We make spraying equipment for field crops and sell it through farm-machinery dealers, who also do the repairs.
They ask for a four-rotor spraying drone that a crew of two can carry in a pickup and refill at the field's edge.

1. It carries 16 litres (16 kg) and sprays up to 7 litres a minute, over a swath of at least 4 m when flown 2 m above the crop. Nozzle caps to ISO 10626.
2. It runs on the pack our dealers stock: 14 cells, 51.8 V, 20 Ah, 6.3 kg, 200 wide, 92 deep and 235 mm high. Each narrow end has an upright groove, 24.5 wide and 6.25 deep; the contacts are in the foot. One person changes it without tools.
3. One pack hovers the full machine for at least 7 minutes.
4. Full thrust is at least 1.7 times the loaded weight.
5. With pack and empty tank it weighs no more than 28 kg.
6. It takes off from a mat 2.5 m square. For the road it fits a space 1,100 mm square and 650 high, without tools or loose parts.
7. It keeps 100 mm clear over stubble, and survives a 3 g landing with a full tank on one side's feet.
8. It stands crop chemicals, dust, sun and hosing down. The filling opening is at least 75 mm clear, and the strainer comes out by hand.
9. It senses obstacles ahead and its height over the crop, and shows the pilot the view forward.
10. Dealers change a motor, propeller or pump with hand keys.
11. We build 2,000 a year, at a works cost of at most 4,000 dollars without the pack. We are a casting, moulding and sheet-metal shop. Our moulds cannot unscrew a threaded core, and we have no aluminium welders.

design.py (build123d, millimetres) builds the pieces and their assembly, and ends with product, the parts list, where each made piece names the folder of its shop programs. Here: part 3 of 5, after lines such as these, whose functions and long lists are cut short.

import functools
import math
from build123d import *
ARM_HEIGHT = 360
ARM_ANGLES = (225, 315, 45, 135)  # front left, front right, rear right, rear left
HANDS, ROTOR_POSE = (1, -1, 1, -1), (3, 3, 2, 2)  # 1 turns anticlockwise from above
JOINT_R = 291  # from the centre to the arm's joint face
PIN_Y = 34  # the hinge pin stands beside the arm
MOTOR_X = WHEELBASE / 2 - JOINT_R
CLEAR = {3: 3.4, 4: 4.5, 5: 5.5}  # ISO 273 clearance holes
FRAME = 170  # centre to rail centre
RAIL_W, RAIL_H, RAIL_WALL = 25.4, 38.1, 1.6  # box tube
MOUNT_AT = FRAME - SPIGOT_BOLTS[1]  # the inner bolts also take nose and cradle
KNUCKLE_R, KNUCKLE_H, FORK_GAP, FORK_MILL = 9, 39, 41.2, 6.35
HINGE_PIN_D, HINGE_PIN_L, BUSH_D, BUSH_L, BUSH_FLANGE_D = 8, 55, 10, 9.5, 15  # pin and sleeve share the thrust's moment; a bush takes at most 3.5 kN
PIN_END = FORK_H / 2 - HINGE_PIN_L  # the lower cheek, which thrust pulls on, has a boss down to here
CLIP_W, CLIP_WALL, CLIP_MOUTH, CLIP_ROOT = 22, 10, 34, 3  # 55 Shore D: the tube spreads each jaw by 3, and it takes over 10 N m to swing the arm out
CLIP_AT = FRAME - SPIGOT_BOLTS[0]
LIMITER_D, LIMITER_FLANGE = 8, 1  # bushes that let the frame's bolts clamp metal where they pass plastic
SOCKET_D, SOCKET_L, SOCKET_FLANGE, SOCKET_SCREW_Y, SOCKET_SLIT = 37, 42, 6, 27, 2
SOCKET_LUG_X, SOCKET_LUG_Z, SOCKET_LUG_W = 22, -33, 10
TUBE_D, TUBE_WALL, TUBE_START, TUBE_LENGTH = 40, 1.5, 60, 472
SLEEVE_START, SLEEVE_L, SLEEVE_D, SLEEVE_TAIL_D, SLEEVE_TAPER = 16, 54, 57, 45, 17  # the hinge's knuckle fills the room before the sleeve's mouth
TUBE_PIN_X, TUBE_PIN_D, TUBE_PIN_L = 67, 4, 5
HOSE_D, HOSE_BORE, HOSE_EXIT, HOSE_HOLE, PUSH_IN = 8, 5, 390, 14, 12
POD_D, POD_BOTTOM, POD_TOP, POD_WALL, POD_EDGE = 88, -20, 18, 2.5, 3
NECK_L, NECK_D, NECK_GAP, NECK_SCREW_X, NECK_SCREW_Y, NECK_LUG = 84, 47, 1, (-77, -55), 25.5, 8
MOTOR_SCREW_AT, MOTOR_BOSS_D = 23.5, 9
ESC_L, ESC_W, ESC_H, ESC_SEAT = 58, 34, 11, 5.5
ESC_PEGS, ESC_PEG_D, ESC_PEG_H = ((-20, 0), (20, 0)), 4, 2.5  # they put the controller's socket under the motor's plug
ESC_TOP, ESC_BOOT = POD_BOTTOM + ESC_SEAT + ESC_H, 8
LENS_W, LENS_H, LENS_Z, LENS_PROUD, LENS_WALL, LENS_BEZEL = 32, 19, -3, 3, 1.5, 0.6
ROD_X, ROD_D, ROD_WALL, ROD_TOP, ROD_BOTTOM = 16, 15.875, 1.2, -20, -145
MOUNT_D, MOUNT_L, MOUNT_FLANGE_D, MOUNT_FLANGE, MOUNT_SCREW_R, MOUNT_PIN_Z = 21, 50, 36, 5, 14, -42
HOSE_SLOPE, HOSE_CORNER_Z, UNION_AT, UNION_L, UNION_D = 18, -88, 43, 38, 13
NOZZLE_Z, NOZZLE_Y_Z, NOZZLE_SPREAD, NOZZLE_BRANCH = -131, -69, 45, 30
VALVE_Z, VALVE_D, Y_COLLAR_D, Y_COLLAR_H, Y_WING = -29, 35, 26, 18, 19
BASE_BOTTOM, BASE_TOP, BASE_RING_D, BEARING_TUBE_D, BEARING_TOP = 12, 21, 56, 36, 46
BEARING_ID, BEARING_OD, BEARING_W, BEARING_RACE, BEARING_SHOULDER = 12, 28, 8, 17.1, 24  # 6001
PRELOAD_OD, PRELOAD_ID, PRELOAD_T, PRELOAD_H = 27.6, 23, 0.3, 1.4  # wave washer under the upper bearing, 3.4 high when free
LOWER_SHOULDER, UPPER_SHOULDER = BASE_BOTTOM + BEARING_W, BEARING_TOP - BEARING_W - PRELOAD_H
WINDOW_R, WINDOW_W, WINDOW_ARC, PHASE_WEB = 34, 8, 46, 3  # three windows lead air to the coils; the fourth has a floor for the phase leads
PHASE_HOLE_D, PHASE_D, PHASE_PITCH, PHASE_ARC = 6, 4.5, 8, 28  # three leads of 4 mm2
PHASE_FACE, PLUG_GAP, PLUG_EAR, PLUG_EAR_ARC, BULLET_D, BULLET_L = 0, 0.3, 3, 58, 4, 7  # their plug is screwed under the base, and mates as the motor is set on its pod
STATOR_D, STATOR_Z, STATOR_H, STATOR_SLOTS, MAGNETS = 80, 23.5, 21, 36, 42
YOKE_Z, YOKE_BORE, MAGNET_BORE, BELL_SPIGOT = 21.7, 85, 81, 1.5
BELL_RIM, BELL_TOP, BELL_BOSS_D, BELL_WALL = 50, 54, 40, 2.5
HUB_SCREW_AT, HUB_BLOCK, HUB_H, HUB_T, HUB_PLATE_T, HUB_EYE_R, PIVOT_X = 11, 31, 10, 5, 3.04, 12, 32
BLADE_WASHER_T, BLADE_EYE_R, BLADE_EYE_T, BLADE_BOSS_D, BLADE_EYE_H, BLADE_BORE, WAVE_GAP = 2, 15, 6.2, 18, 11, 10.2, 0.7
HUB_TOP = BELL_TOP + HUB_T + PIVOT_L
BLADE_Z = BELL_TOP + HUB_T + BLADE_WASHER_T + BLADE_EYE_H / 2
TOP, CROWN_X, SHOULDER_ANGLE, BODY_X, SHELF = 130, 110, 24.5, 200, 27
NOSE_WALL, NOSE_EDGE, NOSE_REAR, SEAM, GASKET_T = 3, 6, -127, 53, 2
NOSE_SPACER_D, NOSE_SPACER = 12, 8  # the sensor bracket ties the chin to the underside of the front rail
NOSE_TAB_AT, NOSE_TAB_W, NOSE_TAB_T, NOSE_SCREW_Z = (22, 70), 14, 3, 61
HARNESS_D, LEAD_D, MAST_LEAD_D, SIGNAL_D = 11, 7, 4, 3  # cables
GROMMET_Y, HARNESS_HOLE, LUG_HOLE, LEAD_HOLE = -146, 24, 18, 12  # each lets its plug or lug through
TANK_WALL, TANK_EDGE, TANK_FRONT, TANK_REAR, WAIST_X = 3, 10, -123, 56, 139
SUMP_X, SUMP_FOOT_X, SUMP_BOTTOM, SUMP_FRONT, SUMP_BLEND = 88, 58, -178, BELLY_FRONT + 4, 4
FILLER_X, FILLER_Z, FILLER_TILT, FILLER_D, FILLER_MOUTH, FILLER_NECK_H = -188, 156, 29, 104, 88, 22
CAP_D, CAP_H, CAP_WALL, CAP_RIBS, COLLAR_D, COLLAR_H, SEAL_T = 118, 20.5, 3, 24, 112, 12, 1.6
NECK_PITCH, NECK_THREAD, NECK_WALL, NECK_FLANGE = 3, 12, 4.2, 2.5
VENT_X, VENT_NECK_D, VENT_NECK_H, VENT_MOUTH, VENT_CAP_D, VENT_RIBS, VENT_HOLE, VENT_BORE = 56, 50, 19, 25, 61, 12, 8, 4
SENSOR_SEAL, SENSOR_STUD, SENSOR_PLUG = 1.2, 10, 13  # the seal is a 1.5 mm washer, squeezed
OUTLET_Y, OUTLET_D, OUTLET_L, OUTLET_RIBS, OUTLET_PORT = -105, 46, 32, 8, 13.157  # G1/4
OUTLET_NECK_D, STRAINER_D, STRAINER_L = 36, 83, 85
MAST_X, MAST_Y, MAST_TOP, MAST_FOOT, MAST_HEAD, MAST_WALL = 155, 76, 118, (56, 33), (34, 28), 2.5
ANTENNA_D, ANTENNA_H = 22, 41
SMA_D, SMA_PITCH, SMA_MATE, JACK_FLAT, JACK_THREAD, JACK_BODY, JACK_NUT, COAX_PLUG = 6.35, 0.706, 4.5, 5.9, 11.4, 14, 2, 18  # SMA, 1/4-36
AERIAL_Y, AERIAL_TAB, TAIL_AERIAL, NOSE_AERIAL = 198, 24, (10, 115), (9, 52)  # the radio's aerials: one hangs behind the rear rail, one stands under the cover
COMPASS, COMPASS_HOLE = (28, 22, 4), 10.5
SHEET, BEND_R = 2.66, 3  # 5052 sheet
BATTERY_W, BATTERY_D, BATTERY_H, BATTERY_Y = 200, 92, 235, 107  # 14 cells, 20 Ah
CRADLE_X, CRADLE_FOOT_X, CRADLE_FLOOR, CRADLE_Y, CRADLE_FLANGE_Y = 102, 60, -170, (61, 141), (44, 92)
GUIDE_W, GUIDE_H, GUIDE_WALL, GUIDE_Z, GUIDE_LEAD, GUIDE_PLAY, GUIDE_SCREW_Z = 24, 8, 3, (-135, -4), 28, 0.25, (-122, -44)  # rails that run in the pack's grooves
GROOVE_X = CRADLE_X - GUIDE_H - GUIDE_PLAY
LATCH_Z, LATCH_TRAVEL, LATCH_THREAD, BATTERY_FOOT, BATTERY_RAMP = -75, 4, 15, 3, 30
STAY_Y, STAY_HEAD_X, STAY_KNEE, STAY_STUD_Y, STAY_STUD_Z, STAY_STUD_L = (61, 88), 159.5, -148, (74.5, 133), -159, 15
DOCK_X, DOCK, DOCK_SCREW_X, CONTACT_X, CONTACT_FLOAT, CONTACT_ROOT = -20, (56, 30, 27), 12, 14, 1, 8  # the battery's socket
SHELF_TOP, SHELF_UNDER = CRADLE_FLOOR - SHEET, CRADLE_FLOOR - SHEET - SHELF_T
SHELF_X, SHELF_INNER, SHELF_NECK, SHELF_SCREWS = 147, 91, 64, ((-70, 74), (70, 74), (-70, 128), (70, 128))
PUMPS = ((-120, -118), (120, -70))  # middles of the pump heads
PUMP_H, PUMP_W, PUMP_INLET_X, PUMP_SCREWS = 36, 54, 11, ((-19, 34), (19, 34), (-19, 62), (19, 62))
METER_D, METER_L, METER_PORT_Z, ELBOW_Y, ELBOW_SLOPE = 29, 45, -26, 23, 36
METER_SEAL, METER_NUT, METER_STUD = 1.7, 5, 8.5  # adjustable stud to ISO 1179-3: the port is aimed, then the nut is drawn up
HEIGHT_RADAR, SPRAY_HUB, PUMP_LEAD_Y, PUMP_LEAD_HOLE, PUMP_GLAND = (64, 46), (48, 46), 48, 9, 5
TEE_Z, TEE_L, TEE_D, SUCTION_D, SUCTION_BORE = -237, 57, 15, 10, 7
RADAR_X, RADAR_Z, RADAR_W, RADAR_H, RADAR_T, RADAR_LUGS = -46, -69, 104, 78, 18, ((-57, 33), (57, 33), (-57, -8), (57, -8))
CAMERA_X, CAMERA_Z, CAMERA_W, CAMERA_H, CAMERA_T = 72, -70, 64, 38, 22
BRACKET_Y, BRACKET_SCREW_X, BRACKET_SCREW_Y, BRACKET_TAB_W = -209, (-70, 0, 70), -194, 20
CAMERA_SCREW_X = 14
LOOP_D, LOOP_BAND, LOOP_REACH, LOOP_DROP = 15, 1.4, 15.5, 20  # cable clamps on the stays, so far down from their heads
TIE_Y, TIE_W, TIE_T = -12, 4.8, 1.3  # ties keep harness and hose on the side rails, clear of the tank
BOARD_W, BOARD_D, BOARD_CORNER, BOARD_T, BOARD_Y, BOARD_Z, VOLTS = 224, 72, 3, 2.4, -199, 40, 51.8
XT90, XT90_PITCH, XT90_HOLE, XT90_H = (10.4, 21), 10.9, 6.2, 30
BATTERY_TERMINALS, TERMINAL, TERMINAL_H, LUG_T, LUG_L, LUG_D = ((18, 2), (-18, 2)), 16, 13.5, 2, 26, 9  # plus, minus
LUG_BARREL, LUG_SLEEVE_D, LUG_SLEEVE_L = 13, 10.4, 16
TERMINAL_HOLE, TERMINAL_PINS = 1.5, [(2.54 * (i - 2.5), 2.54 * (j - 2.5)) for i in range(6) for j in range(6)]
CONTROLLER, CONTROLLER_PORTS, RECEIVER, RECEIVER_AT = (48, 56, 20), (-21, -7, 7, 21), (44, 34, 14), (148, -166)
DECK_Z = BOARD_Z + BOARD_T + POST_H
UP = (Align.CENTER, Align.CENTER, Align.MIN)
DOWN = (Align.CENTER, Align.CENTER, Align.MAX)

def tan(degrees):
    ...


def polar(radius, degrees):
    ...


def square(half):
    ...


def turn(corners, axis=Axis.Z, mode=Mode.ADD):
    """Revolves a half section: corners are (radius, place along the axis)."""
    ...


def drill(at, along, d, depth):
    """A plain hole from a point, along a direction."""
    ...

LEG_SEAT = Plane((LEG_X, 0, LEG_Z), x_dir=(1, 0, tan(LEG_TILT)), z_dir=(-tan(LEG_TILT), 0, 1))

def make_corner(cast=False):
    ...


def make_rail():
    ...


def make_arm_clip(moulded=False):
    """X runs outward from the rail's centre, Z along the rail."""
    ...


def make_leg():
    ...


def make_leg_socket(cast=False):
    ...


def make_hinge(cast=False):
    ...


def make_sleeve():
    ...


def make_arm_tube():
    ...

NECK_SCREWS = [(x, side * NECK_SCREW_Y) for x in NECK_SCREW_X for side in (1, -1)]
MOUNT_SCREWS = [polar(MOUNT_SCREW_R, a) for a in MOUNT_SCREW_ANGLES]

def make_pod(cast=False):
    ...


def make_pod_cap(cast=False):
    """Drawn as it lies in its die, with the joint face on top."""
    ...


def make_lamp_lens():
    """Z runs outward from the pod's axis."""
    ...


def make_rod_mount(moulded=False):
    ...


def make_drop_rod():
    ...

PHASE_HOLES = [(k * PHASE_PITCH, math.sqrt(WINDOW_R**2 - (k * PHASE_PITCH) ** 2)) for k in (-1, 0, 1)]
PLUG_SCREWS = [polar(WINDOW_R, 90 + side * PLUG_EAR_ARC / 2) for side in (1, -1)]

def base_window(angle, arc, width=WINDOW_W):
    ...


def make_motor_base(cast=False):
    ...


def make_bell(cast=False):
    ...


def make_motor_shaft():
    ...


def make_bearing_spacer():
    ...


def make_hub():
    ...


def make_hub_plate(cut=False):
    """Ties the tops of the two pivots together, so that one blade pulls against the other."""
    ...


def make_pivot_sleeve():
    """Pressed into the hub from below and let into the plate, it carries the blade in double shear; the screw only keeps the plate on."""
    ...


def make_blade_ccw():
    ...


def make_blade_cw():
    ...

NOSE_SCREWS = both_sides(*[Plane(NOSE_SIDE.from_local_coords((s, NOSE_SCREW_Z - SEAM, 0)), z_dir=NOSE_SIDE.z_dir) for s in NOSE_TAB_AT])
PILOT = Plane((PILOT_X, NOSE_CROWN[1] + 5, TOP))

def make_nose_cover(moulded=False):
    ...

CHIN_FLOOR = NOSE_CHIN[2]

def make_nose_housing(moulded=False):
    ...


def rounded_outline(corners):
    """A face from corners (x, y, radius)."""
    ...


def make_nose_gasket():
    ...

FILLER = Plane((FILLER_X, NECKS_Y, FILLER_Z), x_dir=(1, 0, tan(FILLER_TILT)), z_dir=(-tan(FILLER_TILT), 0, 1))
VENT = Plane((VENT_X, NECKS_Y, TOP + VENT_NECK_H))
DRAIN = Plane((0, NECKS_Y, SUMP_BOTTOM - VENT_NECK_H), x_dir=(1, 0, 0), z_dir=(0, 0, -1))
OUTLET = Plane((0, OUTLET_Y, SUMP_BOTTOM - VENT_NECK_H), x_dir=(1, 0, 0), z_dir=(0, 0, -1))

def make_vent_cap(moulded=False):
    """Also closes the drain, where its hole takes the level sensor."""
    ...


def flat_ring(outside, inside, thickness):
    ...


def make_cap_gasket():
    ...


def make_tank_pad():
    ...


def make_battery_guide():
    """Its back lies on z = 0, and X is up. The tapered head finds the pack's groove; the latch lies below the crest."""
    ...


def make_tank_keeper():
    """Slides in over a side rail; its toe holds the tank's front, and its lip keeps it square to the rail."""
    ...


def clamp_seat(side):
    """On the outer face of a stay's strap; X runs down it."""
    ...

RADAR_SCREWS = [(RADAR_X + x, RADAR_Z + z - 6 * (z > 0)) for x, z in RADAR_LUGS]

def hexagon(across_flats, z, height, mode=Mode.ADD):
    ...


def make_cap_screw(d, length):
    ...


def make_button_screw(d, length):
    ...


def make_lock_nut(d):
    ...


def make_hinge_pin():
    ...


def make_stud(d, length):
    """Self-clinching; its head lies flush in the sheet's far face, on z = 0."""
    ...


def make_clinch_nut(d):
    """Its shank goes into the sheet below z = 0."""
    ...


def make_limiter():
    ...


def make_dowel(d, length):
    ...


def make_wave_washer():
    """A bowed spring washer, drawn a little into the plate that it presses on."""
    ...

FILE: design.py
def make_preload_washer():
    """Three waves, drawn at their working height."""
    wave = (PRELOAD_H - PRELOAD_T) / 2
    edges = [Edge.make_spline([(*polar(d / 2, a), wave + wave * math.cos(math.radians(3 * a))) for a in range(0, 360, 10)], periodic=True) for d in (PRELOAD_ID, PRELOAD_OD)]
    with BuildPart() as washer:
        extrude(Face.make_surface_from_curves(*edges), amount=PRELOAD_T, dir=(0, 0, 1))
    return washer.part


def make_insert(d, length):
    with BuildPart() as insert:
        Cylinder((d + 1) / 2, length, align=DOWN)
        Hole(d / 2)
    return insert.part


def make_standoff(length):
    with BuildPart() as standoff:
        hexagon(5.5, 0, length)
        Cylinder(3 / 2, 6, align=DOWN)
        drill((0, 0, length), (0, 0, -1), 3, 8)
    return standoff.part


def make_hinge_bush():
    with BuildPart() as bush:
        bore, flange = HINGE_PIN_D / 2 + 0.01, BUSH_FLANGE_D / 2
        turn([(bore, 1), (flange, 1), (flange, 0), (BUSH_D / 2, 0), (BUSH_D / 2, 1.5 - BUSH_L), (BUSH_D / 2 - 0.3, 1 - BUSH_L), (bore, 1 - BUSH_L)])
    return bush.part


def make_grommet(hole, bore, panel=NOSE_WALL, lip=0.8):
    with BuildPart() as grommet:
        rim, groove, flange = hole / 2 + lip, hole / 2, min(2, 2 * lip)
        half = [(bore / 2, panel / 2 + flange), (rim - 0.4, panel / 2 + flange), (rim, panel / 2 + flange - 0.4), (rim, panel / 2), (groove, panel / 2)]
        turn([*[(r, panel / 2 + z) for r, z in half], *[(r, panel / 2 - z) for r, z in half[::-1]]])
    return grommet.part


def make_breather():
    """Lets the barometer feel the air outside through a membrane."""
    with BuildPart() as breather:
        r = LEAD_HOLE / 2
        turn([(0, -3), (r + 1, -3), (r + 2, -2), (r + 2, 0), (r, 0), (r, NOSE_WALL), (r + 0.4, NOSE_WALL + 0.1), (r - 0.3, NOSE_WALL + 3), (r - 1.2, NOSE_WALL + 3), (r - 1.2, -1), (0, -1)])
    return breather.part

def make_hose_grommet():
    """As it sits in the arm tube's wall, about the tube's axis."""
    with BuildPart() as grommet:
        for outer, inner, d in ((1.5, 0, HOSE_HOLE + 4), (0, -TUBE_WALL, HOSE_HOLE), (-TUBE_WALL, -TUBE_WALL - 1.5, HOSE_HOLE + 4)):
            with BuildPart():
                Cylinder(d / 2, TUBE_D, align=DOWN)
                Cylinder(TUBE_D / 2 + outer, TUBE_D, rotation=(0, 90, 0), mode=Mode.INTERSECT)
                Cylinder(TUBE_D / 2 + inner, TUBE_D, rotation=(0, 90, 0), mode=Mode.SUBTRACT)
        drill((-7, 0, 11 - TUBE_D / 2), (14, 0, -20), HOSE_D + 1, 24)
    return grommet.part


def make_led():
    with BuildPart() as led:
        Cylinder(5 / 2, 8.6, align=UP)
        fillet(led.edges().sort_by(Axis.Z)[-1], 2.4)
        Cylinder(5.8 / 2, 1, align=UP)
        with Locations((1.27, 0), (-1.27, 0)):
            Box(0.5, 0.5, 4, align=DOWN)
    return led.part


def make_status_lamp():
    with BuildPart() as lamp:
        turn([(0, -9), (2, -9), (2, 0), (3, 0), (2.6, 1), (0, 1.5)])
    return lamp.part


def make_latch_body():
    with BuildPart() as body:
        Cylinder(8 / 2, LATCH_THREAD, align=DOWN)
        hexagon(10, 0, 5)
        Hole(2.03)
    return body.part


def make_latch_pin():
    with BuildPart() as pin:
        tip = -LATCH_THREAD - LATCH_TRAVEL
        turn([(0, tip), (1.7, tip), (2, tip + 0.3), (2, 5.3), (5.6, 5.3), (5.8, 11), (9, 16), (8.4, 19), (4, 22), (0, 22.3)])
    return pin.part


# ---------------------------------------------------------------- Bought units
def make_stator():
    with BuildPart() as stator:
        with BuildSketch():
            Circle(STATOR_D / 2)
            Circle(BEARING_TUBE_D / 2, mode=Mode.SUBTRACT)
            with PolarLocations(STATOR_D / 2 - 5, STATOR_SLOTS, start_angle=180 / STATOR_SLOTS):
                Rectangle(14, 1.4, mode=Mode.SUBTRACT)
        extrude(amount=STATOR_H)
        with PolarLocations(STATOR_D / 2 - 6.5, STATOR_SLOTS):
            with Locations((0, 0, STATOR_H / 2)):
                Box(9, 4.4, STATOR_H + 4)  # a coil on each tooth
    return stator.part


def make_magnet_ring():
    with BuildPart() as ring:
        Cylinder(POD_D / 2, BEARING_TOP - YOKE_Z, align=UP)
        Hole(YOKE_BORE / 2)
        with PolarLocations((MAGNET_BORE + YOKE_BORE) / 4 + 0.2, MAGNETS):
            with Locations((0, 0, STATOR_Z - YOKE_Z)):
                Box((YOKE_BORE - MAGNET_BORE) / 2 + 0.4, 4.8, STATOR_H - 0.5, align=UP)
    return ring.part


def case(length, width, height, radius=3):
    """A potted or cased unit that stands on z = 0."""
    with BuildPart() as unit:
        with BuildSketch():
            RectangleRounded(length, width, radius)
        extrude(amount=height)
        chamfer(unit.edges().group_by(Axis.Z)[-1], 0.8)
    return unit.part


HARNESS_END_Z = ESC_TOP - 3


def make_speed_controller():
    with BuildPart() as esc:
        add(case(ESC_L, ESC_W, ESC_H))
        with Locations((21, 8, ESC_H + 2), (21, -8, ESC_H + 2)):
            Cylinder(5, 14, rotation=(90, 0, 0))  # link capacitors
        face = ESC_H + PHASE_FACE - ESC_TOP
        with BuildSketch(Plane.XY.offset(face)):  # the socket for the phase leads stands on a bridge over the air inlets
            add(base_window(90, PHASE_ARC, WINDOW_W + 2))
            with Locations((0, ESC_W / 2 - 3)):
                Rectangle(3 * PHASE_PITCH, WINDOW_R - ESC_W / 2, align=(Align.CENTER, Align.MIN))
        extrude(amount=-BULLET_L - 2)
        with Locations(*[(x, y, face) for x, y in PHASE_HOLES]):
            CounterSinkHole(BULLET_D / 2, BULLET_D / 2 + 1.2, BULLET_L + 0.5, 90)
        for x, y in ESC_PEGS:
            drill((x, y, 0), (0, 0, 1), ESC_PEG_D + 0.1, ESC_PEG_H + 0.5)
        with Locations(Plane((3 - ESC_L / 2, 0, ESC_H + HARNESS_END_Z - ESC_TOP), z_dir=(-1, 0, 0))):
            Cone(HARNESS_D / 2 + 1.5, HARNESS_D / 2 + 0.6, ESC_BOOT + 3, align=UP)  # moulded boot that grips the harness
    return esc.part


def make_phase_plug():
    """About the motor's axis. The bullets are crimped on the stator's leads, pass the base's holes, and click into the housing."""
    with BuildPart() as plug:
        extrude(Plane.XY.offset(BASE_BOTTOM) * base_window(90, PHASE_ARC), PHASE_FACE + PLUG_GAP - BASE_BOTTOM)
        extrude(Plane.XY.offset(BASE_BOTTOM) * base_window(90, PLUG_EAR_ARC, WINDOW_W - 1), -PLUG_EAR)
        with Locations(*PLUG_SCREWS):
            Hole(CLEAR[3] / 2)
        with Locations(*[(x, y, PHASE_FACE + PLUG_GAP) for x, y in PHASE_HOLES]):
            Cylinder(BULLET_D / 2, BULLET_L, align=DOWN)
        chamfer(plug.edges().group_by(Axis.Z)[0], 0.8)
    return plug.part


def make_flight_controller():
    with BuildPart() as unit:
        add(case(*CONTROLLER))
        with Locations((0, 0, CONTROLLER[2])):
            with GridLocations(5, 1, 8, 1):
                Box(2.4, CONTROLLER[1] - 12, 6, mode=Mode.SUBTRACT)  # fins
        with Locations(*[(side * CONTROLLER[0] / 2, y, 10) for side in (1, -1) for y in CONTROLLER_PORTS]):
            Box(6, 10, 6)  # keyed sockets
    return unit.part


def make_receiver():
    with BuildPart() as unit:
        add(case(*RECEIVER))
        with Locations(*[(x, 0, RECEIVER[2]) for x in (12, -12)]):
            Box(6, 10, 3, align=UP)  # keyed sockets
    return unit.part


RADIO_JACKS, RADIO_JACK_H = [(-13, 11), (13, 11)], 8  # for the nose's aerial and the tail's coax


def make_radio():
    with BuildPart() as unit:
        add(make_receiver())
        with Locations(*[(x, y, RECEIVER[2]) for x, y in RADIO_JACKS]):
            Cylinder(SMA_D / 2, RADIO_JACK_H, align=UP)
    return unit.part


def make_compass():
    with BuildPart() as compass:
        add(case(*COMPASS, 6))
        Hole(COMPASS_HOLE / 2)  # clears the antenna's jack
    return compass.part


def xt90_outline(grow):
    x, y = XT90[0] / 2 + grow, XT90[1] / 2 + grow
    return rounded_outline([(-x, -y, 1), (x, -y, 1), (x, y - 3, 0.5), (x - 3, y, 0.5), (3 - x, y, 0.5), (-x, y - 3, 0.5)])


def make_motor_socket():
    with BuildPart() as socket:
        extrude(xt90_outline(0), XT90_H / 3)
        extrude(xt90_outline(-1.1), 2 * XT90_H / 3)
    return socket.part


def make_motor_plug():
    with BuildPart() as plug:
        extrude(xt90_outline(0), 2 * XT90_H / 3)
        extrude(xt90_outline(-1.12), XT90_H / 3, mode=Mode.SUBTRACT)
    return plug.part


def make_battery_terminal():
    with BuildPart() as terminal:
        Box(TERMINAL, TERMINAL, TERMINAL_H, align=UP)
        drill((0, 0, TERMINAL_H), (0, 0, -1), 8, TERMINAL_H - 2.5)
        with Locations(*TERMINAL_PINS):
            Cylinder(TERMINAL_HOLE / 2 + 0.02, 3.5, align=DOWN)
    return terminal.part


LUG_AXIS = Plane((0, LUG_L - LUG_BARREL, LUG_D / 2 + 0.2), z_dir=(0, 1, 0))


def make_cable_lug():
    with BuildPart() as lug:
        with BuildSketch():
            Circle(TERMINAL / 2 - 0.5)
            Rectangle(LUG_D - 1, LUG_L - LUG_BARREL, align=(Align.CENTER, Align.MIN))
            Circle(8.4 / 2, mode=Mode.SUBTRACT)
        extrude(amount=LUG_T)
        with Locations(LUG_AXIS):
            Cylinder(LUG_D / 2, LUG_BARREL, align=UP)
    return lug.part


def make_lug_sleeve():
    """Covers the lug's barrel and the end of the lead's jacket."""
    with BuildPart() as sleeve:
        with Locations(LUG_AXIS):
            Cylinder(LUG_SLEEVE_D / 2, LUG_SLEEVE_L, align=UP)
            Cylinder(LUG_D / 2, LUG_SLEEVE_L, align=UP, mode=Mode.SUBTRACT)
    return sleeve.part


def make_cable_clamp():
    """The screw stands at the origin, the loop toward +X."""
    outside = LOOP_D / 2 + LOOP_BAND
    with BuildPart() as clamp:
        with BuildSketch(Plane.XZ):
            with Locations((LOOP_REACH, outside + 0.1)):
                Circle(outside)
            Polygon((-6, 0), (LOOP_REACH, 0), (LOOP_REACH, LOOP_BAND), (-6, LOOP_BAND), align=None)
            with Locations((LOOP_REACH, outside + 0.1)):
                Circle(LOOP_D / 2, mode=Mode.SUBTRACT)
        extrude(amount=6, both=True)
        Hole(5.3 / 2)
    return clamp.part


def make_cable_tie():
    """Round a side rail and the harness and hose on its inner face; X runs outward from the rail's centre."""
    with BuildPart() as tie:
        with BuildSketch(Plane.XZ):
            with Locations((-HARNESS_D / 2, 0)):
                RectangleRounded(RAIL_W + HARNESS_D + 2 * TIE_T, RAIL_H + 2 * TIE_T, 2 * RAIL_WALL + TIE_T)
                RectangleRounded(RAIL_W + HARNESS_D, RAIL_H, 2 * RAIL_WALL, mode=Mode.SUBTRACT)
        extrude(amount=TIE_W / 2, both=True)
        with Locations((0, 0, -RAIL_H / 2)):
            Box(7, 8, 5.5, align=DOWN)
    return tie.part


def make_bulkhead_jack():
    """Crimped on its coax; its shoulder lies on z = 0."""
    with BuildPart() as jack:
        Cylinder(SMA_D / 2, JACK_THREAD, align=UP)
        with Locations((JACK_FLAT - SMA_D / 2, 0)):
            Box(SMA_D, SMA_D, JACK_THREAD, align=(Align.MIN, Align.CENTER, Align.MIN), mode=Mode.SUBTRACT)
        hexagon(8, 0, -3)
        Cylinder(5 / 2, JACK_BODY, align=DOWN)
    return jack.part


def make_coax_plug():
    with BuildPart() as plug:
        hexagon(8, 0, 8)
        Cylinder(5 / 2, COAX_PLUG, align=UP)
        drill((0, 0, 0), (0, 0, 1), SMA_D, SMA_MATE)
    return plug.part


def make_antenna_nut():
    with BuildPart() as nut:
        hexagon(8, 0, JACK_NUT)
        Hole(SMA_D / 2)
    return nut.part


ANTENNA_LIFT = 0.2  # off the roof, so that the connector bottoms first
ANTENNA_RECESS = JACK_THREAD - MAST_WALL - SMA_MATE - ANTENNA_LIFT


def make_antenna():
    """Screws onto its jack from outside, and covers the jack's nut."""
    with BuildPart() as antenna:
        Cylinder(ANTENNA_D / 2, ANTENNA_H, align=UP)
        fillet(antenna.edges().sort_by(Axis.Z)[-1], 2)
        drill((0, 0, 0), (0, 0, 1), 11, ANTENNA_RECESS)
        drill((0, 0, ANTENNA_RECESS), (0, 0, 1), SMA_D, SMA_MATE)
    return antenna.part


def make_aerial(d, length):
    with BuildPart() as aerial:
        turn([(0, 0), (d / 2, 0), (d / 2, 18), (d / 2 - 1, length - 1), (d / 2 - 2, length), (0, length)])
        drill((0, 0, 0), (0, 0, 1), SMA_D, SMA_MATE)
    return aerial.part


def make_front_radar():
    """Its back lies on z = 0, and Y is up."""
    with BuildPart() as radar:
        add(case(RADAR_W, RADAR_H, RADAR_T - 3, 7))
        with Locations((0, -2)):
            add(case(RADAR_W - 9, RADAR_H - 15, RADAR_T, 4))  # radome
        lugs = [(x - RADAR_X, z - RADAR_Z) for x, z in RADAR_SCREWS]
        with BuildSketch():
            with Locations(*[(x - math.copysign(3, x), y) for x, y in lugs]):
                SlotCenterToCenter(6, 12)
        extrude(amount=5)
        with Locations(*lugs):
            Hole(CLEAR[3] / 2)
        with Locations((0, RADAR_H / 2 - 4, RADAR_T - 3)):
            with GridLocations(10, 1, 6, 1):
                Box(6, 5, 5, mode=Mode.SUBTRACT)
        with Locations((0, 0, RADAR_T - 3)):
            with GridLocations(70, RADAR_H - 7, 2, 2):
                Cylinder(2.2, 2)  # the case's own screws
        with Locations((36, -RADAR_H / 2, 7), (-35, -RADAR_H / 2 - 3, 7)):
            Cylinder(6.5, 12, rotation=(90, 0, 0))  # M12 sockets
    return radar.part


LAMP_X, LAMP_SIZE = 22, 8


def make_camera():
    with BuildPart() as camera:
        add(case(CAMERA_W, CAMERA_H, CAMERA_T, 3))
        with Locations((0, 0, CAMERA_T)):
            Box(CAMERA_W, CAMERA_H / 2, 2, mode=Mode.SUBTRACT)  # a sunk band across the face
        with Locations((0, 0, CAMERA_T), (LAMP_X, 0, CAMERA_T), (-LAMP_X, 0, CAMERA_T)):
            Cylinder(8, 4, mode=Mode.SUBTRACT)
        with Locations((0, CAMERA_H / 2)):
            add(case(22, 18, CAMERA_T - 6, 4))  # the boss on its top
        for side in (1, -1):
            drill((side * CAMERA_SCREW_X, 0, 0), (0, 0, 1), 3, 8)
    return camera.part


def make_camera_lens():
    with BuildPart() as lens:
        turn([(0, 0), (7, 0), (7, 4), (5, 4), (4.5, 2.5), (0, 3.4)])
    return lens.part


def make_camera_lamp():
    with BuildPart() as lamp:
        Box(LAMP_SIZE, LAMP_SIZE, 1.8, align=UP)
    return lamp.part


def lugged_case(width, height):
    """Hangs under the shelf on two of its screws."""
    span = SHELF_SCREWS[2][1] - SHELF_SCREWS[0][1]
    with BuildPart() as unit:
        add(case(width, span - 16, height, 5))
        with BuildSketch():
            SlotCenterToCenter(span, 14, rotation=90)
        extrude(amount=3)
        with Locations((0, span / 2), (0, -span / 2)):
            Hole(CLEAR[4] / 2)
    return unit.part


def make_height_radar():
    return lugged_case(*HEIGHT_RADAR)


def make_spray_hub():
    return lugged_case(*SPRAY_HUB)


def make_battery():
    """Its foot lies on z = 0."""
    with BuildPart() as battery:
        with Locations((0, 0, BATTERY_FOOT)):
            add(case(BATTERY_W, BATTERY_D, BATTERY_H - BATTERY_FOOT, 10))
        with Locations((0, -6)):
            Box(BATTERY_W - 20, 40, BATTERY_FOOT, align=UP)
        with Locations((0, 0, BATTERY_H)):
            with BuildPart():  # handle
                with Locations((0, 0, BATTERY_H - 1)):
                    Box(130, 20, 31, align=UP)
                    Box(104, 20, 22, align=UP, mode=Mode.SUBTRACT)
        with Locations((0, BATTERY_D / 2, BATTERY_H / 2)):
            with GridLocations(18, 1, 9, 1):
                Box(8, 5, BATTERY_H - 60, mode=Mode.SUBTRACT)  # cooling flutes
        with Locations((DOCK_X - BATTERY_W / 2 + DOCK[0] / 2 + 1, 0)):
            Box(BATTERY_W, DOCK[1] + 2, DOCK[2] - SHEET + 0.5, align=UP, mode=Mode.SUBTRACT)  # room for the socket and its leads
        for side in (1, -1):
            drill((DOCK_X + side * CONTACT_X, 0, DOCK[2] - SHEET), (0, 0, 1), 8, 16)  # contacts
            with BuildPart(mode=Mode.SUBTRACT):  # a groove for each guide; its flared mouth also ramps the latch back
                for z, flare in ((0, LATCH_TRAVEL + 1), (BATTERY_RAMP, 0), (BATTERY_H + 1, 0)):
                    with BuildSketch(Plane.XY.offset(z)):
                        with Locations((side * BATTERY_W / 2, 0)):
                            Rectangle(BATTERY_W - 2 * (GROOVE_X - flare), GUIDE_W + 2 * (GUIDE_PLAY + flare))
                loft(ruled=True)
        drill((GROOVE_X, 0, LATCH_Z - CRADLE_FLOOR), (-1, 0, 0), 4.8, 6)  # takes the latch
        with Locations((DOCK_X, 0, DOCK[2] - SHEET)):
            Box(8, 16, 8, align=UP, mode=Mode.SUBTRACT)  # signal contacts
    return battery.part


def make_battery_socket():
    """The contacts float in their pockets, so that the guides alone steer the pack."""
    with BuildPart() as socket:
        add(case(*DOCK))
        for side in (1, -1):
            drill((side * DOCK_SCREW_X, 0, 0), (0, 0, 1), 4, 10)
            drill((side * CONTACT_X, 0, DOCK[2]), (0, 0, -1), 8 + 2 * CONTACT_FLOAT, CONTACT_ROOT)
        with Locations((0, 0, DOCK[2])):
            Box(6, 14, 6, align=UP)  # sprung pins for the pack's CAN
        Cylinder(PUMP_LEAD_HOLE / 2 - 0.5, PUMP_GLAND, align=DOWN)  # gland of their lead
    return socket.part


def make_battery_contact():
    with BuildPart() as contact:
        turn([(0, -CONTACT_ROOT), (4, -CONTACT_ROOT), (4, 11), (2.5, 14), (0, 14)])
    return contact.part


PUMP_AXIS_Z, PUMP_OUTLET, PUMP_CAN_D, PUMP_CAN_L = PUMP_H / 2, (22, 26, 22.5), 33.6, 28


def make_pump():
    """Diaphragm head about the origin, crank case behind it, on a foot at z = 0."""
    with BuildPart() as pump:
        add(case(PUMP_W, 44, PUMP_H, 5))
        with Locations((0, -22, PUMP_AXIS_Z)):
            with GridLocations(12, 1, 4, 1):
                Box(6, 4, PUMP_H - 10, mode=Mode.SUBTRACT)
        with BuildPart(mode=Mode.SUBTRACT):  # seams between the head's plates
            with Locations(*[(0, 0, PUMP_H * k / 3) for k in (1, 2)]):
                Box(PUMP_W, 44, 1)
                Box(PUMP_W - 2, 42, 1, mode=Mode.SUBTRACT)
        with Locations(*[(side * PUMP_W / 2, y, PUMP_AXIS_Z) for side in (1, -1) for y in (-12, 4)]):
            Cylinder(3, 4, rotation=(0, 90, 0))  # the head's own screws
        with Locations((0, 47)):
            Box(PUMP_W - 4, 52, 9, align=UP)
            Box(30, 52, PUMP_H - 2, align=UP)
        with Locations(Plane((0, 73, PUMP_AXIS_Z), z_dir=(0, 1, 0))):
            Cylinder(PUMP_CAN_D / 2, PUMP_CAN_L, align=UP)  # a closed can keeps the hoses off the rotor
            with Locations((0, 0, 0.3)):
                Cylinder(PUMP_CAN_D / 2 - 1, PUMP_CAN_L - 1.5, align=UP, mode=Mode.SUBTRACT)
            Cylinder(13, 22, align=UP)  # the motor's stator
        with Locations(Plane(PUMP_OUTLET, z_dir=(0, -1, 0))):
            Cylinder(6.5, 14, align=UP)
        with Locations((0, PUMP_LEAD_Y)):
            Cylinder(PUMP_LEAD_HOLE / 2 - 0.5, PUMP_GLAND, align=DOWN)  # gland of the lead
        for x, y in PUMP_SCREWS:
            drill((x, y, 0), (0, 0, 1), 4, 9)
        drill((PUMP_INLET_X, 0, 0), (0, 0, 1), OUTLET_PORT, 10)
        drill((PUMP_INLET_X, 0, 0), (0, 0, 1), SUCTION_BORE, PUMP_OUTLET[2] + 3)
        drill((PUMP_INLET_X, 0, PUMP_OUTLET[2]), (1, 0, 0), HOSE_BORE, PUMP_OUTLET[0] - PUMP_INLET_X + 2)
        drill(PUMP_OUTLET, (0, -1, 0), HOSE_BORE, PUMP_OUTLET[1])
        drill(PUMP_OUTLET, (0, -1, 0), HOSE_D, PUSH_IN)
    return pump.part


def make_pump_rotor():
    with BuildPart() as rotor:
        turn([(13.3, 0), (15.3, 0), (15.3, 22), (13, 25), (0, 25), (0, 21.6), (13.3, 21.6)])
        with PolarLocations(9, 5):
            Hole(2.5)
    return rotor.part


def make_flow_meter():
    with BuildPart() as meter:
        r, stud = METER_D / 2, OUTLET_PORT / 2
        turn([(0, 8), (stud, 8), (stud, 1.5), (stud - 1, 1.5), (stud - 1, -METER_SEAL), (stud, -METER_SEAL), (stud, -METER_STUD), (r - 3, -METER_STUD), (r, -METER_STUD - 2), (r, -METER_L + 2), (r - 2, -METER_L), (0, -METER_L)])
        with Locations(Plane((0, 0, METER_PORT_Z), z_dir=(0, -1, 0))):
            Cylinder(9, r + 0.5, align=UP)
        drill((0, -r - 0.5, METER_PORT_Z), (0, 1, 0), OUTLET_PORT, 9)
        drill((0, -r, METER_PORT_Z), (0, 1, 0), SUCTION_BORE, r)
        drill((0, 0, 8), (0, 0, -1), SUCTION_BORE, 11 - METER_PORT_Z)
    return meter.part


def make_meter_nut():
    with BuildPart() as nut:
        hexagon(19, 0, METER_NUT)
        Hole(OUTLET_PORT / 2)
    return nut.part


ELBOW_REACH = 20


def make_elbow():
    """The stem points up from the corner, the hose leaves along +X."""
    stem = ELBOW_Y - METER_D / 2 - 0.5
    with BuildPart() as elbow:
        turn([(0, -7.5), (6, -7.5), (7.5, -6), (7.5, stem), (OUTLET_PORT / 2, stem), (OUTLET_PORT / 2, stem + 8), (0, stem + 8)])
        turn([(0, 0), (6.5, 0), (7, ELBOW_REACH), (0, ELBOW_REACH)], Axis.X)
        drill((ELBOW_REACH, 0, 0), (-1, 0, 0), SUCTION_D, PUSH_IN)
        drill((ELBOW_REACH, 0, 0), (-1, 0, 0), SUCTION_BORE - 0.5, ELBOW_REACH)
        drill((0, 0, -4), (0, 0, 1), SUCTION_BORE, stem + 12)
    return elbow.part


TEE_STEM = SUMP_BOTTOM - OUTLET_L - TEE_Z


def make_suction_tee():
    with BuildPart() as tee:
        turn([(0, 0), (6.5, 0), (6.5, TEE_STEM - 6), (9, TEE_STEM - 6), (9, TEE_STEM), (OUTLET_PORT / 2, TEE_STEM), (OUTLET_PORT / 2, TEE_STEM + 8), (0, TEE_STEM + 8)])
        Cylinder(TEE_D / 2, TEE_L, rotation=(0, 90, 0))
        with Locations(*[(side * (TEE_L / 2 - 1.5), 0) for side in (1, -1)]):
            Cylinder(TEE_D / 2 + 1.2, 3, rotation=(0, 90, 0))  # release collars
        for side in (1, -1):
            drill((side * TEE_L / 2, 0, 0), (-side, 0, 0), SUCTION_D, PUSH_IN)
        drill((-TEE_L / 2, 0, 0), (1, 0, 0), SUCTION_BORE + 0.5, TEE_L)
        drill((0, 0, 0), (0, 0, 1), SUCTION_BORE, TEE_STEM + 8)
    return tee.part


def elbow_place(pump):
    x, y = PUMPS[pump]
    inward = -math.copysign(1, x)
    return Plane((x + PUMP_INLET_X, y - ELBOW_Y, SHELF_TOP + METER_PORT_Z), x_dir=(inward, 0, -tan(ELBOW_SLOPE)), z_dir=(0, 1, 0))


def hose(path, outside, bore):
    with BuildPart() as length:
        with BuildSketch(Plane(path @ 0, z_dir=path % 0)):
            Circle(outside / 2)
            Circle(bore / 2, mode=Mode.SUBTRACT)
        sweep(path=path)
    return length.part


def make_suction_hose(pump):
    elbow, side = elbow_place(pump), math.copysign(1, PUMPS[pump][0])
    with BuildLine() as path:
        start = Line((side * (TEE_L / 2 - PUSH_IN), OUTLET_Y, TEE_Z), (side * (TEE_L / 2 + 1), OUTLET_Y, TEE_Z))
        end = Line(elbow.from_local_coords((ELBOW_REACH + 1, 0, 0)), elbow.from_local_coords((ELBOW_REACH - PUSH_IN, 0, 0)))
        Spline(start @ 1, end @ 0, tangents=(start % 1, end % 0))
    return hose(path.wire(), SUCTION_D, SUCTION_BORE)


UNION = Plane(Vector(0, 0, HOSE_CORNER_Z) + Vector(-1, 0, tan(HOSE_SLOPE)).normalized() * UNION_AT, z_dir=(-1, 0, tan(HOSE_SLOPE)))  # from the rod's axis
NOZZLE_SOCKET, NOZZLE_LUG = ROD_BOTTOM - NOZZLE_Z, (12.6, -5.5)


def make_rod_hose():
    with BuildLine() as path:
        FilletPolyline(UNION.from_local_coords((0, 0, PUSH_IN - UNION_L / 2)), (0, 0, HOSE_CORNER_Z), (0, 0, ROD_BOTTOM - 9), radius=3 * HOSE_D)
    return hose(path.wire(), HOSE_D, HOSE_BORE)


def make_hose_union():
    with BuildPart() as union:
        half = [(HOSE_BORE / 2, UNION_L / 2 - PUSH_IN), (HOSE_D / 2, UNION_L / 2 - PUSH_IN), (HOSE_D / 2, UNION_L / 2), (HOSE_D / 2 + 0.8, UNION_L / 2), (HOSE_D / 2 + 0.8, UNION_L / 2 - 4), (UNION_D / 2, UNION_L / 2 - 4), (UNION_D / 2, 7), (UNION_D / 2 - 1.5, 4)]
        turn([*half, *[(r, -z) for r, z in half[::-1]]])
    return union.part


def make_union_collar():
    return flat_ring(UNION_D + 0.5, HOSE_D + 1.6, 4)


NOZZLE_CAPS = [Plane((0, 0, NOZZLE_Y_Z), x_dir=(1, 0, side * tan(NOZZLE_SPREAD)), z_dir=(side * tan(NOZZLE_SPREAD), 0, -1)).offset(NOZZLE_BRANCH) for side in (1, -1)]


def make_nozzle_body():
    with BuildPart() as body:
        turn([(0, 0), (10, 0), (10, -18), (7.5, -21), (7.5, NOZZLE_Y_Z - 3), (0, NOZZLE_Y_Z - 3)])
        with Locations((0, NOZZLE_LUG[0], NOZZLE_LUG[1])):
            Box(12, 10, 9)
        with Locations(Plane.XZ.shift_origin((0, 0, VALVE_Z))):  # the drum of the anti-drip valve
            Cylinder(10, 14, align=UP)
            with Locations((0, 0, 11)):
                Cylinder(VALVE_D / 2 - 1.5, 13, align=UP)
                Cylinder(8, 20, align=UP)
                with PolarLocations(VALVE_D / 2 - 2, 6):
                    Box(4, 3, 12, align=UP)
        with Locations((0, 0, NOZZLE_Y_Z + 4)):  # the Y is twisted on by a winged bayonet collar
            Cylinder(Y_COLLAR_D / 2, Y_COLLAR_H, align=UP)
        with BuildSketch(Plane.XZ):
            with Locations((0, NOZZLE_Y_Z + 4)):
                Polygon((-Y_WING, 0), (Y_WING, 0), (Y_WING, Y_COLLAR_H / 2), (Y_COLLAR_D / 2, Y_COLLAR_H), (-Y_COLLAR_D / 2, Y_COLLAR_H), (-Y_WING, Y_COLLAR_H / 2), align=None)
        extrude(amount=2, both=True)
        for cap in NOZZLE_CAPS:
            with Locations(cap):
                Cylinder(6.5, NOZZLE_BRANCH, align=DOWN)
                with Locations((0, 0, -9)):
                    Cylinder(8.5, 12, align=UP)
        for cap in NOZZLE_CAPS:
            drill(cap.offset(3).origin, -cap.z_dir, 4, NOZZLE_BRANCH + 3)
        drill((0, 0, 0), (0, 0, -1), ROD_D, -NOZZLE_SOCKET)
        with Locations((0, NOZZLE_LUG[0], 0)):
            Box(1.5, 2 * NOZZLE_LUG[0], -NOZZLE_SOCKET - 1, align=DOWN, mode=Mode.SUBTRACT)  # the collar's slit
        drill((0, *NOZZLE_LUG), (1, 0, 0), CLEAR[3], 7)
        drill((0, *NOZZLE_LUG), (-1, 0, 0), 3, 7)
        drill((0, 0, 0), (0, 0, -1), HOSE_D, 9 - NOZZLE_SOCKET)
        drill((0, 0, 0), (0, 0, -1), HOSE_BORE, 1 - NOZZLE_Y_Z)
    return body.part


def make_nozzle_cap():
    """Bayonet cap to ISO 10626."""
    with BuildPart() as cap:
        turn([(8.5, -9), (13, -9), (13, 7), (9.5, 10), (9.5, 14), (5, 14), (5, 6), (8.5, 6)])
        with Locations((16, 0, 0), (-16, 0, 0)):
            Box(8, 4, 14)  # wings
        with PolarLocations(13, 4, start_angle=45):
            Box(2, 4, 14)
    return cap.part


def make_nozzle_tip():
    with BuildPart() as tip:
        turn([(2, 3), (8, 3), (8, 6), (4.9, 6), (4.9, 14), (3, 15.5), (0.6, 15.5), (0.6, 13), (2, 11)])
    return tip.part


def make_strainer():
    """A mesh basket that hangs in the filler's neck, between its ledge and the gasket; its rim lies on z = 0, and fingers hook under it."""
    with BuildPart() as strainer:
        r, rim, ledge = STRAINER_D / 2, FILLER_D / 2 - NECK_WALL - 0.4, NECK_FLANGE - FILLER_NECK_H
        turn([(r, 0), (rim, 0), (rim, ledge), (r, ledge), (r, -STRAINER_L), (0, -STRAINER_L), (0, 1.5 - STRAINER_L), (r - 1.5, 1.5 - STRAINER_L), (r - 1.5, ledge + 2), (rim - 1.5, ledge + 2), (rim - 1.5, -2), (r, -2)])
        with Locations((0, 0, -FILLER_NECK_H - TANK_WALL - 3)):
            with PolarLocations(r, 12):
                Box(8, 16, STRAINER_L - FILLER_NECK_H - TANK_WALL - 7, align=DOWN, mode=Mode.SUBTRACT)
    return strainer.part


def make_vent_valve():
    """Lets air in as the tank empties, and out as it warms; its ports look sideways, away from the splash."""
    with BuildPart() as valve:
        turn([(0, CAP_WALL + 1), (5, CAP_WALL + 1), (5, CAP_WALL), (VENT_HOLE / 2, CAP_WALL), (VENT_HOLE / 2, 0), (7, 0), (7, -9), (6, -10), (0, -10)])
        drill((0, 0, CAP_WALL + 1), (0, 0, -1), VENT_BORE, CAP_WALL + 9)
        drill((-7, 0, -5), (1, 0, 0), VENT_BORE - 1, 14)
    return valve.part


def make_level_sensor():
    with BuildPart() as sensor:
        turn([(0, SENSOR_STUD + 5), (3, SENSOR_STUD + 5), (3, SENSOR_STUD), (VENT_HOLE / 2, SENSOR_STUD), (VENT_HOLE / 2, 0), (8, 0), (8, -3), (6, -3), (6, -26), (0, -32)])
    return sensor.part


def make_sensor_plug():
    """Pulled off before the drain cap is turned."""
    with BuildPart() as plug:
        turn([(2.98, 0), (4.5, 0), (4.5, 8), (2.5, SENSOR_PLUG), (0, SENSOR_PLUG), (0, 5), (2.98, 5)])
    return plug.part


BRANCH_L, BRANCH_PITCH = 32, 13


def make_hose_branch():
    """Its stem plugs into the pump along -Y; one hose leaves above the other."""
    with BuildPart() as branch:
        with BuildSketch(Plane.XZ.offset(-BRANCH_L)):
            SlotCenterToCenter(BRANCH_PITCH, UNION_D - 1, rotation=90)
        extrude(amount=BRANCH_L - 6)
        with Locations(Plane((0, 6, 0), z_dir=(0, -1, 0))):
            Cylinder(HOSE_D / 2, 6 + PUSH_IN, align=UP)
        drill((0, -PUSH_IN, 0), (0, 1, 0), HOSE_BORE, PUSH_IN + 12)
        drill((0, 12, -BRANCH_PITCH / 2 - 2), (0, 0, 1), HOSE_BORE + 0.5, BRANCH_PITCH + 4)
        for z in (BRANCH_PITCH / 2, -BRANCH_PITCH / 2):
            drill((0, BRANCH_L, z), (0, -1, 0), HOSE_D, PUSH_IN)
            drill((0, BRANCH_L, z), (0, -1, 0), HOSE_BORE, BRANCH_L - 12)
    return branch.part


# ---------------------------------------------------------------- Where things stand
CENTRE = Pos(0, 0, ARM_HEIGHT)
FLIP = Rot(180, 0, 0)
ARMS = [CENTRE * Rot(0, 0, angle) * Pos(JOINT_R, 0, 0) for angle in ARM_ANGLES]
PODS = [arm * Pos(MOTOR_X, 0, 0) for arm in ARMS]
RODS = [pod * Pos(ROD_X, 0, 0) for pod in PODS]
NOZZLES = [rod * Pos(0, 0, NOZZLE_Z) * Rot(0, 0, 180 * (angle < 180) - angle) for rod, angle in zip(RODS, ARM_ANGLES)]
HUBS = [pod * Rot(0, 0, 90 + hand * pose) for pod, hand, pose in zip(PODS, HANDS, ROTOR_POSE)]
PIVOTS = [hub * Rot(0, 0, turned) * Pos(PIVOT_X, 0, 0) for hub in HUBS for turned in (0, 180)]
RAILS = [CENTRE * Rot(0, 0, 90 * k) * Pos(0, -FRAME, 0) for k in range(4)]  # front, right, rear, left
CLIPS = [place * Plane((CLIP_AT, 0, 0), x_dir=(0, -1, 0), z_dir=(-1, 0, 0)).location for place in RAILS]
SOCKETS = [arm * LEG_SEAT.location for arm in ARMS]
BOARD = CENTRE * Pos(0, BOARD_Y, BOARD_Z)
DECK = CENTRE * Pos(0, BOARD_Y, DECK_Z)
MAST = CENTRE * Pos(MAST_X, MAST_Y, RAIL_H / 2 + SHEET)
PUMP_PLACES = [CENTRE * Pos(x, y, SHELF_TOP) for x, y in PUMPS]
FILLER_CAP, VENT_CAP, DRAIN_CAP, OUTLET_CAP = (CENTRE * seat.offset(SEAL_T).location for seat in (FILLER, VENT, DRAIN, OUTLET))
LATCH = CENTRE * Pos(GROOVE_X + 2 * GUIDE_PLAY + LATCH_THREAD, BATTERY_Y, LATCH_Z) * Rot(0, 90, 0)  # its body ends below the guide's crest
GUIDES = [CENTRE * Plane((side * CRADLE_X, BATTERY_Y, 0), x_dir=(0, 0, 1), z_dir=(-side, 0, 0)).location for side in (-1, 1)]
FACING = Rot(90, 0, 0)  # Z toward the front
CAMERA = CENTRE * Pos(CAMERA_X, BRACKET_Y, CAMERA_Z) * FACING
CHANNEL_X = FRAME - RAIL_W / 2 - HARNESS_D / 2 - 0.1  # cables lie against the side rails, clear of the tank
PLAIN_BOLTS = [place * Pos(-CLIP_AT, 0, 0) for place in RAILS]
NOSE_FEET, BRACE_FEET = ([(side * MOUNT_AT, y) for side in (-1, 1)] for y in (-FRAME, FRAME))
CRADLE_FEET = [(side * FRAME, MOUNT_AT) for side in (-1, 1)]

STAY_STUDS = [CENTRE * Plane((side * CRADLE_X, y, STAY_STUD_Z), z_dir=(side, 0, 0)).location for side in (-1, 1) for y in STAY_STUD_Y]
CLAMP_SEATS = [CENTRE * clamp_seat(side).location for side in (-1, 1)]
RADIO = CENTRE * Pos(-RECEIVER_AT[0], RECEIVER_AT[1], SHELF + NOSE_WALL) * Rot(0, 0, 90)
RADIO_PORTS = [RADIO * Pos(x, y, RECEIVER[2] + RADIO_JACK_H - SMA_MATE) for x, y in RADIO_JACKS]
MAST_JACK, TAIL_JACK = CENTRE * Pos(MAST_X, MAST_Y, MAST_TOP - MAST_WALL), CENTRE * Pos(-MOUNT_AT, AERIAL_Y, RAIL_H / 2 + SHEET) * FLIP
KEEPERS, TIES = ([CENTRE * Pos(0, y, 0) * Rot(0, 0, turned) for turned in (180, 0)] for y in (-MOUNT_AT, TIE_Y))

if __name__ == "__main__":
    corner, rail, clip, leg, leg_socket = make_corner(), make_rail(), make_arm_clip(), make_leg(), make_leg_socket()
    hinge, sleeve, tube, pod, pod_cap, lens = make_hinge(), make_sleeve(), make_arm_tube(), make_pod(), make_pod_cap(), make_lamp_lens()
    motor_base, bell, shaft, spacer, stator, magnet_ring = make_motor_base(), make_bell(), make_motor_shaft(), make_bearing_spacer(), make_stator(), make_magnet_ring()
    hub, hub_plate, blade_ccw, blade_cw, wave_washer = make_hub(), make_hub_plate(), make_blade_ccw(), make_blade_cw(), make_wave_washer()
    rod_mount, rod, rod_hose, union, union_collar = make_rod_mount(), make_drop_rod(), make_rod_hose(), make_hose_union(), make_union_collar()
    nozzle_body, nozzle_cap, nozzle_tip, hose_grommet = make_nozzle_body(), make_nozzle_cap(), make_nozzle_tip(), make_hose_grommet()
    esc, led, bush, pad, small_cap, cap_gasket = make_speed_controller(), make_led(), make_hinge_bush(), make_tank_pad(), make_vent_cap(), make_cap_gasket()
    pump, pump_rotor, meter, elbow, branch = make_pump(), make_pump_rotor(), make_flow_meter(), make_elbow(), make_hose_branch()
    motor_socket, motor_plug, camera_lamp, hinge_pin, pivot_sleeve, limiter = make_motor_socket(), make_motor_plug(), make_camera_lamp(), make_hinge_pin(), make_pivot_sleeve(), make_limiter()
    inner_ring, outer_ring = flat_ring(BEARING_RACE, BEARING_ID, BEARING_W), flat_ring(BEARING_OD, BEARING_RACE, BEARING_W)
    cap_screw, button, nut, insert, standoff, dowel, washer, clinch_nut, grommet = map(functools.cache, (make_cap_screw, make_button_screw, make_lock_nut, make_insert, make_standoff, make_dowel, flat_ring, make_clinch_nut, make_grommet))
    preload_washer, phase_plug, guide, keeper, tie = make_preload_washer(), make_phase_plug(), make_battery_guide(), make_tank_keeper(), make_cable_tie()
    stud, jack, jack_nut = make_stud(5, STAY_STUD_L), make_bulkhead_jack(), make_antenna_nut()
    bearing_z = (BASE_BOTTOM, BEARING_TOP - BEARING_W)

    assembly = Compound(children=[
        *[arm * corner for arm in ARMS],  # Corner
        *[place * rail for place in RAILS],  # Rail
        *[place * clip for place in CLIPS],  # Arm clip
        *[place * Pos(0, 0, RAIL_H / 2) * button(5, 45) for place in PLAIN_BOLTS],  # Rail bolt
        *[place * Pos(0, 0, -RAIL_H / 2) * FLIP * nut(5) for place in PLAIN_BOLTS],  # Rail nut
        *[place * Rot(turned, 0, 0) * Pos(CLIP_AT, 0, RAIL_H / 2) * limiter for place in RAILS for turned in (0, 180)],  # Clip limiter
        *[place * Pos(CLIP_AT, 0, RAIL_H / 2 + CLIP_ROOT + LIMITER_FLANGE) * button(5, 55) for place in RAILS],  # Clip bolt
        *[place * Pos(CLIP_AT, 0, -RAIL_H / 2 - CLIP_ROOT - LIMITER_FLANGE) * FLIP * nut(5) for place in RAILS],  # Clip nut
        *[CENTRE * Rot(0, 0, turned) * leg for turned in (0, 180)],  # Leg
        *[place * leg_socket for place in SOCKETS],  # Leg socket
        *[place * Pos(0, side * SOCKET_SCREW_Y, -SOCKET_FLANGE) * FLIP * cap_screw(5, 16) for place in SOCKETS for side in (1, -1)],  # Leg screw
        *[place * Pos(SOCKET_LUG_X, SOCKET_LUG_W / 2, SOCKET_LUG_Z) * Rot(-90, 0, 0) * cap_screw(4, 16) for place in SOCKETS],  # Leg clamp screw
        *[place * Pos(SOCKET_LUG_X, -SOCKET_LUG_W / 2, SOCKET_LUG_Z) * FACING * nut(4) for place in SOCKETS],  # Leg clamp nut
        *[arm * hinge for arm in ARMS],  # Hinge
        *[arm * Pos(0, PIN_Y, 0) * Rot(turned, 0, 0) * Pos(0, 0, KNUCKLE_H / 2) * bush for arm in ARMS for turned in (0, 180)],  # Hinge bush
        *[arm * Pos(0, PIN_Y, PIN_END) * hinge_pin for arm in ARMS],  # Hinge pin
        *[arm * Pos(0, PIN_Y, PIN_END) * FLIP * washer(12, 6.4, 1.6) for arm in ARMS],  # Hinge washer
        *[arm * Pos(0, PIN_Y, PIN_END - 1.6) * FLIP * nut(6) for arm in ARMS],  # Hinge nut
        *[arm * Pos(SLEEVE_START, 0, 0) * Rot(0, 90, 0) * sleeve for arm in ARMS],  # Lock sleeve
        *[arm * tube for arm in ARMS],  # Arm tube
        *[arm * Pos(TUBE_PIN_X, 0, 0) * Rot(turned, 0, 0) * Pos(0, 0, TUBE_D / 2 - 0.1 - TUBE_PIN_L) * dowel(TUBE_PIN_D, TUBE_PIN_L) for arm in ARMS for turned in (0, 180)],  # Tube pin
        *[arm * Pos(HOSE_EXIT, 0, 0) * hose_grommet for arm in ARMS],  # Hose grommet
        *[place * pod for place in PODS],  # Pod
        *[place * Pos(0, 0, NECK_GAP / 2) * FLIP * pod_cap for place in PODS],  # Pod cap
        *[place * Pos(x, y, NECK_GAP / 2 + NECK_LUG) * cap_screw(4, 16) for place in PODS for x, y in NECK_SCREWS],  # Pod screw
        *[place * Pos(0, 0, POD_BOTTOM + ESC_SEAT) * esc for place in PODS],  # Speed controller
        *[place * Pos(POD_D / 2 - 7.2, 0, LENS_Z) * Rot(0, 90, 0) * led for place in PODS],  # Position lamp
        *[place * Pos(0, 0, LENS_Z) * Rot(0, 90, 0) * lens for place in PODS],  # Lamp lens
        *[place * motor_base for place in PODS],  # Motor base
        *[place * Pos(x, y, POD_TOP - PHASE_WEB) * grommet(PHASE_HOLE_D, PHASE_D, PHASE_WEB, 0.5) for place in PODS for x, y in PHASE_HOLES],  # Phase grommet
        *[place * phase_plug for place in PODS],  # Phase plug
        *[place * Pos(x, y, BASE_BOTTOM - PLUG_EAR) * FLIP * button(3, 8) for place in PODS for x, y in PLUG_SCREWS],  # Plug screw
        *[place * Pos(x, y, POD_BOTTOM) * FLIP * button(4, 40) for place in PODS for x, y in square(MOTOR_SCREW_AT)],  # Motor screw
        *[place * Pos(0, 0, STATOR_Z) * stator for place in PODS],  # Stator
        *[place * Pos(0, 0, z) * outer_ring for place in PODS for z in bearing_z],  # Bearing outer ring
        *[place * Pos(0, 0, z) * inner_ring for place in PODS for z in bearing_z],  # Bearing inner ring
        *[place * Pos(0, 0, BASE_BOTTOM + BEARING_W) * spacer for place in PODS],  # Bearing spacer
        *[place * Pos(0, 0, UPPER_SHOULDER) * preload_washer for place in PODS],  # Preload washer
        *[place * shaft for place in PODS],  # Motor shaft
        *[place * Pos(0, 0, BASE_BOTTOM - 1) * washer(15, 5.3, 1) for place in PODS],  # Shaft washer
        *[place * Pos(0, 0, BASE_BOTTOM - 1) * FLIP * button(5, 10) for place in PODS],  # Shaft screw
        *[place * bell for place in HUBS],  # Bell
        *[place * Pos(0, 0, YOKE_Z) * magnet_ring for place in PODS],  # Magnet ring
        *[place * Pos(0, 0, BELL_TOP) * hub for place in HUBS],  # Hub
        *[place * Pos(0, 0, HUB_TOP) * hub_plate for place in HUBS],  # Hub plate
        *[place * Pos(x, y, BELL_TOP + HUB_H) * button(4, 16) for place in HUBS for x, y in square(HUB_SCREW_AT)],  # Hub screw
        *[place * Pos(0, 0, BELL_TOP) * pivot_sleeve for place in PIVOTS],  # Pivot sleeve
        *[place * Pos(0, 0, HUB_TOP + HUB_PLATE_T) * washer(15, 5.3, 1) for place in PIVOTS],  # Pivot washer
        *[place * Pos(0, 0, HUB_TOP + HUB_PLATE_T + 1) * button(5, 12) for place in PIVOTS],  # Pivot screw
        *[place * Pos(0, 0, BELL_TOP + HUB_T) * washer(20, 10.5, BLADE_WASHER_T) for place in PIVOTS],  # Blade washer
        *[place * Pos(0, 0, BLADE_Z + BLADE_EYE_H / 2) * wave_washer for place in PIVOTS],  # Wave washer
        *[place * Pos(0, 0, BLADE_Z) * blade_ccw for place in PIVOTS[0:2] + PIVOTS[4:6]],  # Blade CCW
        *[place * Pos(0, 0, BLADE_Z) * blade_cw for place in PIVOTS[2:4] + PIVOTS[6:8]],  # Blade CW
        *[place * Pos(0, 0, POD_BOTTOM) * rod_mount for place in RODS],  # Rod mount
        *[place * Pos(x, y, POD_BOTTOM - MOUNT_FLANGE) * FLIP * cap_screw(3, 10) for place in RODS for x, y in MOUNT_SCREWS],  # Rod screw
        *[place * rod for place in RODS],  # Drop rod
        *[place * Pos(0, 10, POD_BOTTOM + MOUNT_PIN_Z) * FACING * dowel(3, 20) for place in RODS],  # Rod pin
        *[place * rod_hose for place in RODS],  # Rod hose
        *[place * UNION.location * union for place in RODS],  # Hose union
        *[place * UNION.location * Pos(0, 0, z) * union_collar for place in RODS for z in (UNION_L / 2 - 4, -UNION_L / 2)],  # Union collar
        *[place * nozzle_body for place in NOZZLES],  # Nozzle body
        *[place * Pos(6, *NOZZLE_LUG) * Rot(0, 90, 0) * cap_screw(3, 12) for place in NOZZLES],  # Nozzle screw
        *[place * cap.location * nozzle_cap for place in NOZZLES for cap in NOZZLE_CAPS],  # Nozzle cap
        *[place * cap.location * nozzle_tip for place in NOZZLES for cap in NOZZLE_CAPS],  # Nozzle tip
        CENTRE * make_nose_housing(),  # Nose housing-1
        CENTRE * make_nose_cover(),  # Nose cover-1
        CENTRE * Pos(0, 0, SEAM) * make_nose_gasket(),  # Nose gasket-1
        CENTRE * PILOT.location * make_status_lamp(),  # Status lamp-1
        *[CENTRE * seat.location * button(3, 6) for seat in NOSE_SCREWS],  # Cover screw
        *[CENTRE * seat.offset(-NOSE_WALL).location * insert(3, NOSE_TAB_T) for seat in NOSE_SCREWS],  # Cover insert
        *[CENTRE * Pos(x, y, RAIL_H / 2) * limiter for x, y in NOSE_FEET],  # Nose limiter
        *[CENTRE * Pos(x, y, RAIL_H / 2 + NOSE_WALL + LIMITER_FLANGE) * button(5, 60) for x, y in NOSE_FEET],  # Nose bolt
        *[CENTRE * Pos(x, y, CHIN_FLOOR) * washer(NOSE_SPACER_D, 5.3, NOSE_SPACER) for x, y in NOSE_FEET],  # Nose spacer
        *[CENTRE * Pos(x, y, CHIN_FLOOR - SHEET) * FLIP * nut(5) for x, y in NOSE_FEET],  # Nose nut
